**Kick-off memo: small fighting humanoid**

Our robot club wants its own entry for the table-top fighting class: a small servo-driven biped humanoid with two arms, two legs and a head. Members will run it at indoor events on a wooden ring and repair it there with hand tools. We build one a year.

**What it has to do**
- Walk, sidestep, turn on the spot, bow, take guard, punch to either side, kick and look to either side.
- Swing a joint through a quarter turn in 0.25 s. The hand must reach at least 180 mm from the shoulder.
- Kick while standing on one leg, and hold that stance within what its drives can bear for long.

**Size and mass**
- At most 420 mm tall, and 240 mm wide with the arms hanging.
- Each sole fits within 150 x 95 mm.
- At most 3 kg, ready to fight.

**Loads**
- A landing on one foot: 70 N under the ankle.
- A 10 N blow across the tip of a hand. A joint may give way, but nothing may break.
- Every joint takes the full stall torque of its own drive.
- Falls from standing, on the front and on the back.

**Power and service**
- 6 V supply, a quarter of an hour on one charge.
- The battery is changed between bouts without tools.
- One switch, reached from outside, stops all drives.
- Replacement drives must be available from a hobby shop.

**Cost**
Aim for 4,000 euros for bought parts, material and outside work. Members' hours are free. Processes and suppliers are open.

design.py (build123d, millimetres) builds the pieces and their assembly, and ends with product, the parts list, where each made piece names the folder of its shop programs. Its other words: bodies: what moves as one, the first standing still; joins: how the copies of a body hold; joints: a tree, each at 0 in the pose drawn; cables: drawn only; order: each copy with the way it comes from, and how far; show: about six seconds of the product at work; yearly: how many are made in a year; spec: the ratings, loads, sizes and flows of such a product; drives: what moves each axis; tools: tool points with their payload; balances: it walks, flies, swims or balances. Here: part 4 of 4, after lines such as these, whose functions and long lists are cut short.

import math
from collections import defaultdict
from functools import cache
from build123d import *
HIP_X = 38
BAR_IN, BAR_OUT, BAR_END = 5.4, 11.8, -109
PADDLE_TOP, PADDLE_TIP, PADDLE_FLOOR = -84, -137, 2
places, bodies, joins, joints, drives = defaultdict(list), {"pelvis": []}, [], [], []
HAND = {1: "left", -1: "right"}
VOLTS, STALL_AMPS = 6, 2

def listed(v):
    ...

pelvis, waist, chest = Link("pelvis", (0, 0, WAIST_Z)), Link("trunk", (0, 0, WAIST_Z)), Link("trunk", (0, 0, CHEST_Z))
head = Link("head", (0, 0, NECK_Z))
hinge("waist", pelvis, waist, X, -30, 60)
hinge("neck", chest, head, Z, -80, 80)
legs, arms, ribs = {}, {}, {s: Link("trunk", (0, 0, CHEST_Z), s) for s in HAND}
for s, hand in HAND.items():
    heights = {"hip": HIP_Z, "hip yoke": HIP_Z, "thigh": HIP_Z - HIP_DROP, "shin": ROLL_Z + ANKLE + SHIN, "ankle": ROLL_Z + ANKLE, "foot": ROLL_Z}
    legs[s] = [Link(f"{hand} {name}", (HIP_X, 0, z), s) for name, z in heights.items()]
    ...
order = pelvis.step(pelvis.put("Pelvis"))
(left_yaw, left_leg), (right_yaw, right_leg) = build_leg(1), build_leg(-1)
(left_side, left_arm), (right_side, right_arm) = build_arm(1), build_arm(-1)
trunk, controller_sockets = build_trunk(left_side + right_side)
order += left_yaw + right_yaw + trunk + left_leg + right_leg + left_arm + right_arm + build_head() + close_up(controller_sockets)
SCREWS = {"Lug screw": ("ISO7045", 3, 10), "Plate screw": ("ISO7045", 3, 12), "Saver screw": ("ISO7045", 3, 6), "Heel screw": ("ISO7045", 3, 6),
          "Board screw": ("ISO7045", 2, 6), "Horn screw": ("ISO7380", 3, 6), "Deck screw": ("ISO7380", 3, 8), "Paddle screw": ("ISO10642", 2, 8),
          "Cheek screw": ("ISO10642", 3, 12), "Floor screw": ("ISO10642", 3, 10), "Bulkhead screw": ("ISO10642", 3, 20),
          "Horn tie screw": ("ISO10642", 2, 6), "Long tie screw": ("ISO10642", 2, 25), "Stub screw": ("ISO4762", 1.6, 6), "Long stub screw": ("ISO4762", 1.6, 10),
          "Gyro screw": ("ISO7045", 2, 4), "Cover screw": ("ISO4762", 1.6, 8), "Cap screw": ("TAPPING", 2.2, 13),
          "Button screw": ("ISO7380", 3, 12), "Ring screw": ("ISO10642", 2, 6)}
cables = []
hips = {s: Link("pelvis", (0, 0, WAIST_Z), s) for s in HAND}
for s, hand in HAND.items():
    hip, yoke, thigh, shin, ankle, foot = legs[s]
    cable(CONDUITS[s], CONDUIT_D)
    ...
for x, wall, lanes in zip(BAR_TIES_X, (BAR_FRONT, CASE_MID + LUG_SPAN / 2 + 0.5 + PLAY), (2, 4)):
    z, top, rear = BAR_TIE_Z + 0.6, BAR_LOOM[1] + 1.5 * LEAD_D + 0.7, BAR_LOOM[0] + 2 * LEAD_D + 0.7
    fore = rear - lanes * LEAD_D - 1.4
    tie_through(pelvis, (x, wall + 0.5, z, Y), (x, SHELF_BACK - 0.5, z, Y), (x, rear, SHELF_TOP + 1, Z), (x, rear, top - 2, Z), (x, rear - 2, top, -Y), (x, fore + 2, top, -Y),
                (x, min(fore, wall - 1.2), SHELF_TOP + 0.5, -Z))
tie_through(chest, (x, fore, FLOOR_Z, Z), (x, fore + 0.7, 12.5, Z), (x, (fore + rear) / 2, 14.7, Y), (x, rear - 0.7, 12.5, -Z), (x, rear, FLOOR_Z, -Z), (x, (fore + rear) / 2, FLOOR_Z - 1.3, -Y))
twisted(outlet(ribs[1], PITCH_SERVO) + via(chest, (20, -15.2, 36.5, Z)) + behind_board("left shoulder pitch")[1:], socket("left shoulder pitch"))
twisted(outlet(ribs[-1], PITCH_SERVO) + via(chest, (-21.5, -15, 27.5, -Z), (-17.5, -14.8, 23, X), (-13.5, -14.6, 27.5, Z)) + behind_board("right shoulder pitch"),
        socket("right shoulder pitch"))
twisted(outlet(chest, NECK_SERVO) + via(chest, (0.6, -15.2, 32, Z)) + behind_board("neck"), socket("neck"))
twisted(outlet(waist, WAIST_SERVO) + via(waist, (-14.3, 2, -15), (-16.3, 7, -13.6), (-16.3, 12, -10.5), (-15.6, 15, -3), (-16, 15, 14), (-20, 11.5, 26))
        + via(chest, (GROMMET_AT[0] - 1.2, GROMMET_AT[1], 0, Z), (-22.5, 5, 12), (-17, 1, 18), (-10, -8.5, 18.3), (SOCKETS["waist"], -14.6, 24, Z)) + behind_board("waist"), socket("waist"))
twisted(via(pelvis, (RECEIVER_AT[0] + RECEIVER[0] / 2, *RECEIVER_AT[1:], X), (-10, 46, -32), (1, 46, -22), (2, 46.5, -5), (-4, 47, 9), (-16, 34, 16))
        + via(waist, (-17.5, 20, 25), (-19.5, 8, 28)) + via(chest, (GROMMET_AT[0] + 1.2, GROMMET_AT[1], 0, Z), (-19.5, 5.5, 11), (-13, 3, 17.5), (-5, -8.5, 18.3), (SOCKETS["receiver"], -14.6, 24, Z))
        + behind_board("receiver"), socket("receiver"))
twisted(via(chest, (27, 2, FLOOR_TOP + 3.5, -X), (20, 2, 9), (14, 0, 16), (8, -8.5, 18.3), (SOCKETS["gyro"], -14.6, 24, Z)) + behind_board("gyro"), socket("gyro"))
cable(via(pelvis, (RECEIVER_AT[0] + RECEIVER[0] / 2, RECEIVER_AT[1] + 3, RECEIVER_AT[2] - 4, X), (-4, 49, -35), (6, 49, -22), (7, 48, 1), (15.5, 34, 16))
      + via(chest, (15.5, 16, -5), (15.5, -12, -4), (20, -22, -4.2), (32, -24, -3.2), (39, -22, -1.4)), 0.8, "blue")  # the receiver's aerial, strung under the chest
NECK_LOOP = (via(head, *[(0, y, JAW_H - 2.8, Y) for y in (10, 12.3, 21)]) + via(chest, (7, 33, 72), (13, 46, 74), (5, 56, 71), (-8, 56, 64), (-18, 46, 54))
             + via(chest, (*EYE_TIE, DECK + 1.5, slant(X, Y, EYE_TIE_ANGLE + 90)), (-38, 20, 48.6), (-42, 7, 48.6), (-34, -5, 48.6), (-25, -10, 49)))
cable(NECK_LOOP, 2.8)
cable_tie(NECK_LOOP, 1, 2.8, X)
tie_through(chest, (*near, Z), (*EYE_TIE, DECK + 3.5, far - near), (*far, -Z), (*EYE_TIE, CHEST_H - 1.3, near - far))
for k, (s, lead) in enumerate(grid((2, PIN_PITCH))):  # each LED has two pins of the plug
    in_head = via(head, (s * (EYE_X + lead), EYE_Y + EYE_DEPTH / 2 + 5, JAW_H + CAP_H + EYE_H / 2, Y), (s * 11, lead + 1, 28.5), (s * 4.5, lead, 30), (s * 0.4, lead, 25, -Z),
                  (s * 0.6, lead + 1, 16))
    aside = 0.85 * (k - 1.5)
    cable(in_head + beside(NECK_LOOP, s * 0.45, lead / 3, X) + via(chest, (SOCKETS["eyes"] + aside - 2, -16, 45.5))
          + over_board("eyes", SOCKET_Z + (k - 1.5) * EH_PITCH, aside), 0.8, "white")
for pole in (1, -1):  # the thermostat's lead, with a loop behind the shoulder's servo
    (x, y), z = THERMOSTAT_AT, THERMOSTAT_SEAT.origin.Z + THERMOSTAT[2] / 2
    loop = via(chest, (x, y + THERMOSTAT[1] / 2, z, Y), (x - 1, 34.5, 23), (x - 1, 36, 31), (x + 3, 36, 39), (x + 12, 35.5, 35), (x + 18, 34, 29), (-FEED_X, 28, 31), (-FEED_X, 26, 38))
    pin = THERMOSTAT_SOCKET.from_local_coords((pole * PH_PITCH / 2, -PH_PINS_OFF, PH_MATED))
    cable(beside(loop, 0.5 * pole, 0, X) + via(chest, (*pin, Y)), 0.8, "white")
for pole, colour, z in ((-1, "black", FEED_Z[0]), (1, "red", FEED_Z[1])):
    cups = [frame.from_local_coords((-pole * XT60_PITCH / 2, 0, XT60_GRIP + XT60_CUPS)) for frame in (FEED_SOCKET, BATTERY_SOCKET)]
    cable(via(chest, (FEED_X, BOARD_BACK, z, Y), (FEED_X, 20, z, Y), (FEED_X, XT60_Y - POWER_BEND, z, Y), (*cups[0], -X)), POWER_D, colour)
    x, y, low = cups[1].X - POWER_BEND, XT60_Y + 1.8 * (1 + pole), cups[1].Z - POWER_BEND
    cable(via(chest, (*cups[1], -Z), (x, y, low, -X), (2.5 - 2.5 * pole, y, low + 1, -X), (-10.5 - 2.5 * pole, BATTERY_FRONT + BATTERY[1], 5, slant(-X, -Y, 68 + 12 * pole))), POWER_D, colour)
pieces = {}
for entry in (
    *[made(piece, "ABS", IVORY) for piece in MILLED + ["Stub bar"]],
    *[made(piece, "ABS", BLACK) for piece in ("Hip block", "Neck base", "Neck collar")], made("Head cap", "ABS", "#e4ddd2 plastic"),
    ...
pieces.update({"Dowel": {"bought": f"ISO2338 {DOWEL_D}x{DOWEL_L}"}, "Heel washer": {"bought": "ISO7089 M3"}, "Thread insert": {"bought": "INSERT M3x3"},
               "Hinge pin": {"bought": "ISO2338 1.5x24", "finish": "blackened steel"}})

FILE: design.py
for piece, (kind, d, length) in SCREWS.items():
    dark = piece in ("Horn screw", "Deck screw", "Stub screw", "Long stub screw", "Paddle screw")
    pieces[piece] = {"bought": f"{kind} {'' if kind == 'TAPPING' else 'M'}{d}x{length}", "finish": "blackened steel" if dark else "stainless steel"}


# The controller takes an arm or the other leg out of the way before these run to their ends. It also keeps the two hips from
# toeing in together by more than 8 degrees each, which a range can't say
for joint in joints:
    hand, _, axis = joint["name"].partition(" ")
    other = HAND[-1] if hand == HAND[1] else HAND[1]
    room = {"left shoulder roll": 80, "right shoulder roll": 80, f"{other} hip roll": 25}
    first = {"elbow": {f"{hand} shoulder roll": 80}, "shoulder roll": {f"{hand} shoulder pitch": 70}, "hip roll": room, "hip yaw": room}
    if axis in first:
        joint["after"] = first[axis]


def pose(**angles):
    return {joint["name"]: angles.get(joint["name"].replace(" ", "_"), 0) for joint in joints}


def both(**angles):
    return {f"{hand}_{name}": angle for hand in HAND.values() for name, angle in angles.items()}


def sway(angle):
    """Carries the pelvis to the right, level, over feet that stay flat."""
    return {"left_hip_roll": angle, "left_ankle_roll": -angle, "right_hip_roll": -angle, "right_ankle_roll": angle}


def strike(s):
    hand, other = HAND[s], HAND[-s]
    return pose(**CROUCH, **sway(-5 * s), neck=55 * s, **{f"{hand}_shoulder_roll": 80, f"{hand}_elbow": 10,
                                                          f"{other}_shoulder_pitch": 55, f"{other}_shoulder_roll": 20, f"{other}_elbow": -50})


CROUCH = both(hip_pitch=20, knee=40, ankle_pitch=20)
GUARD = both(shoulder_pitch=55, shoulder_roll=15, elbow=-45)
BALANCE = {"right_shoulder_roll": 80, "left_shoulder_roll": 15}
LEAN = {"right_hip_roll": 8, "right_ankle_roll": 11, "left_hip_roll": 2, **BALANCE}
ON_RIGHT_FOOT, KNEE_UP = pose(**sway(12), **BALANCE), pose(**LEAN, left_hip_pitch=25, left_knee=50, left_ankle_pitch=25)

product = {
    "name": "Biped robot",
    "yearly": 1,
    "pieces": pieces,
    "bodies": bodies,
    "joins": joins,
    "joints": joints,
    "drives": drives,
    "tools": [{"on": f"Paddle-{k}", "at": listed(arms[s][2].point((BAR_IN + 1, 0, PADDLE_TIP))), "payload_kg": 0} for k, s in enumerate(HAND, 1)],
    "balances": True,
    "cables": cables,
    "order": order,
    "show": [
        {"light": True, "seconds": 0.2},
        {"move": pose(**CROUCH, **GUARD, waist=10), "seconds": 0.6},
        {"move": strike(1), "seconds": 0.5},
        {"move": strike(-1), "seconds": 0.7},
        {"move": ON_RIGHT_FOOT, "seconds": 0.6},
        {"move": KNEE_UP, "seconds": 0.6},
        {"move": pose(**LEAN, **both(hip_yaw=12), left_hip_pitch=55, left_knee=20, left_shoulder_pitch=-40, waist=-10), "seconds": 0.5},
        {"move": KNEE_UP, "seconds": 0.5},
        {"move": ON_RIGHT_FOOT, "seconds": 0.6},
        {"move": pose(**both(shoulder_roll=15), waist=40), "seconds": 0.8},
        {"move": pose(**both(shoulder_roll=125, elbow=30)), "seconds": 0.7},
        {"move": pose(), "seconds": 0.6},
    ],
    "spec": {"grams": 2220, "volts": VOLTS, "run_hours": 0.25,
             "loads": [*[{"joint": drive["joint"], "newton_metres": drive["peak"]} for drive in drives],
                       {"on": "Left sole-1", "newtons": 70, "way": [0, 0, 1], "at": [HIP_X, 0, 0]},  # a landing on one foot, three times the weight
                       {"on": "Paddle-1", "newtons": 10, "way": [-1, 0, 0], "at": listed(arms[1][2].point((BAR_IN + 4, 0, PADDLE_TIP + 5)))}]},
}
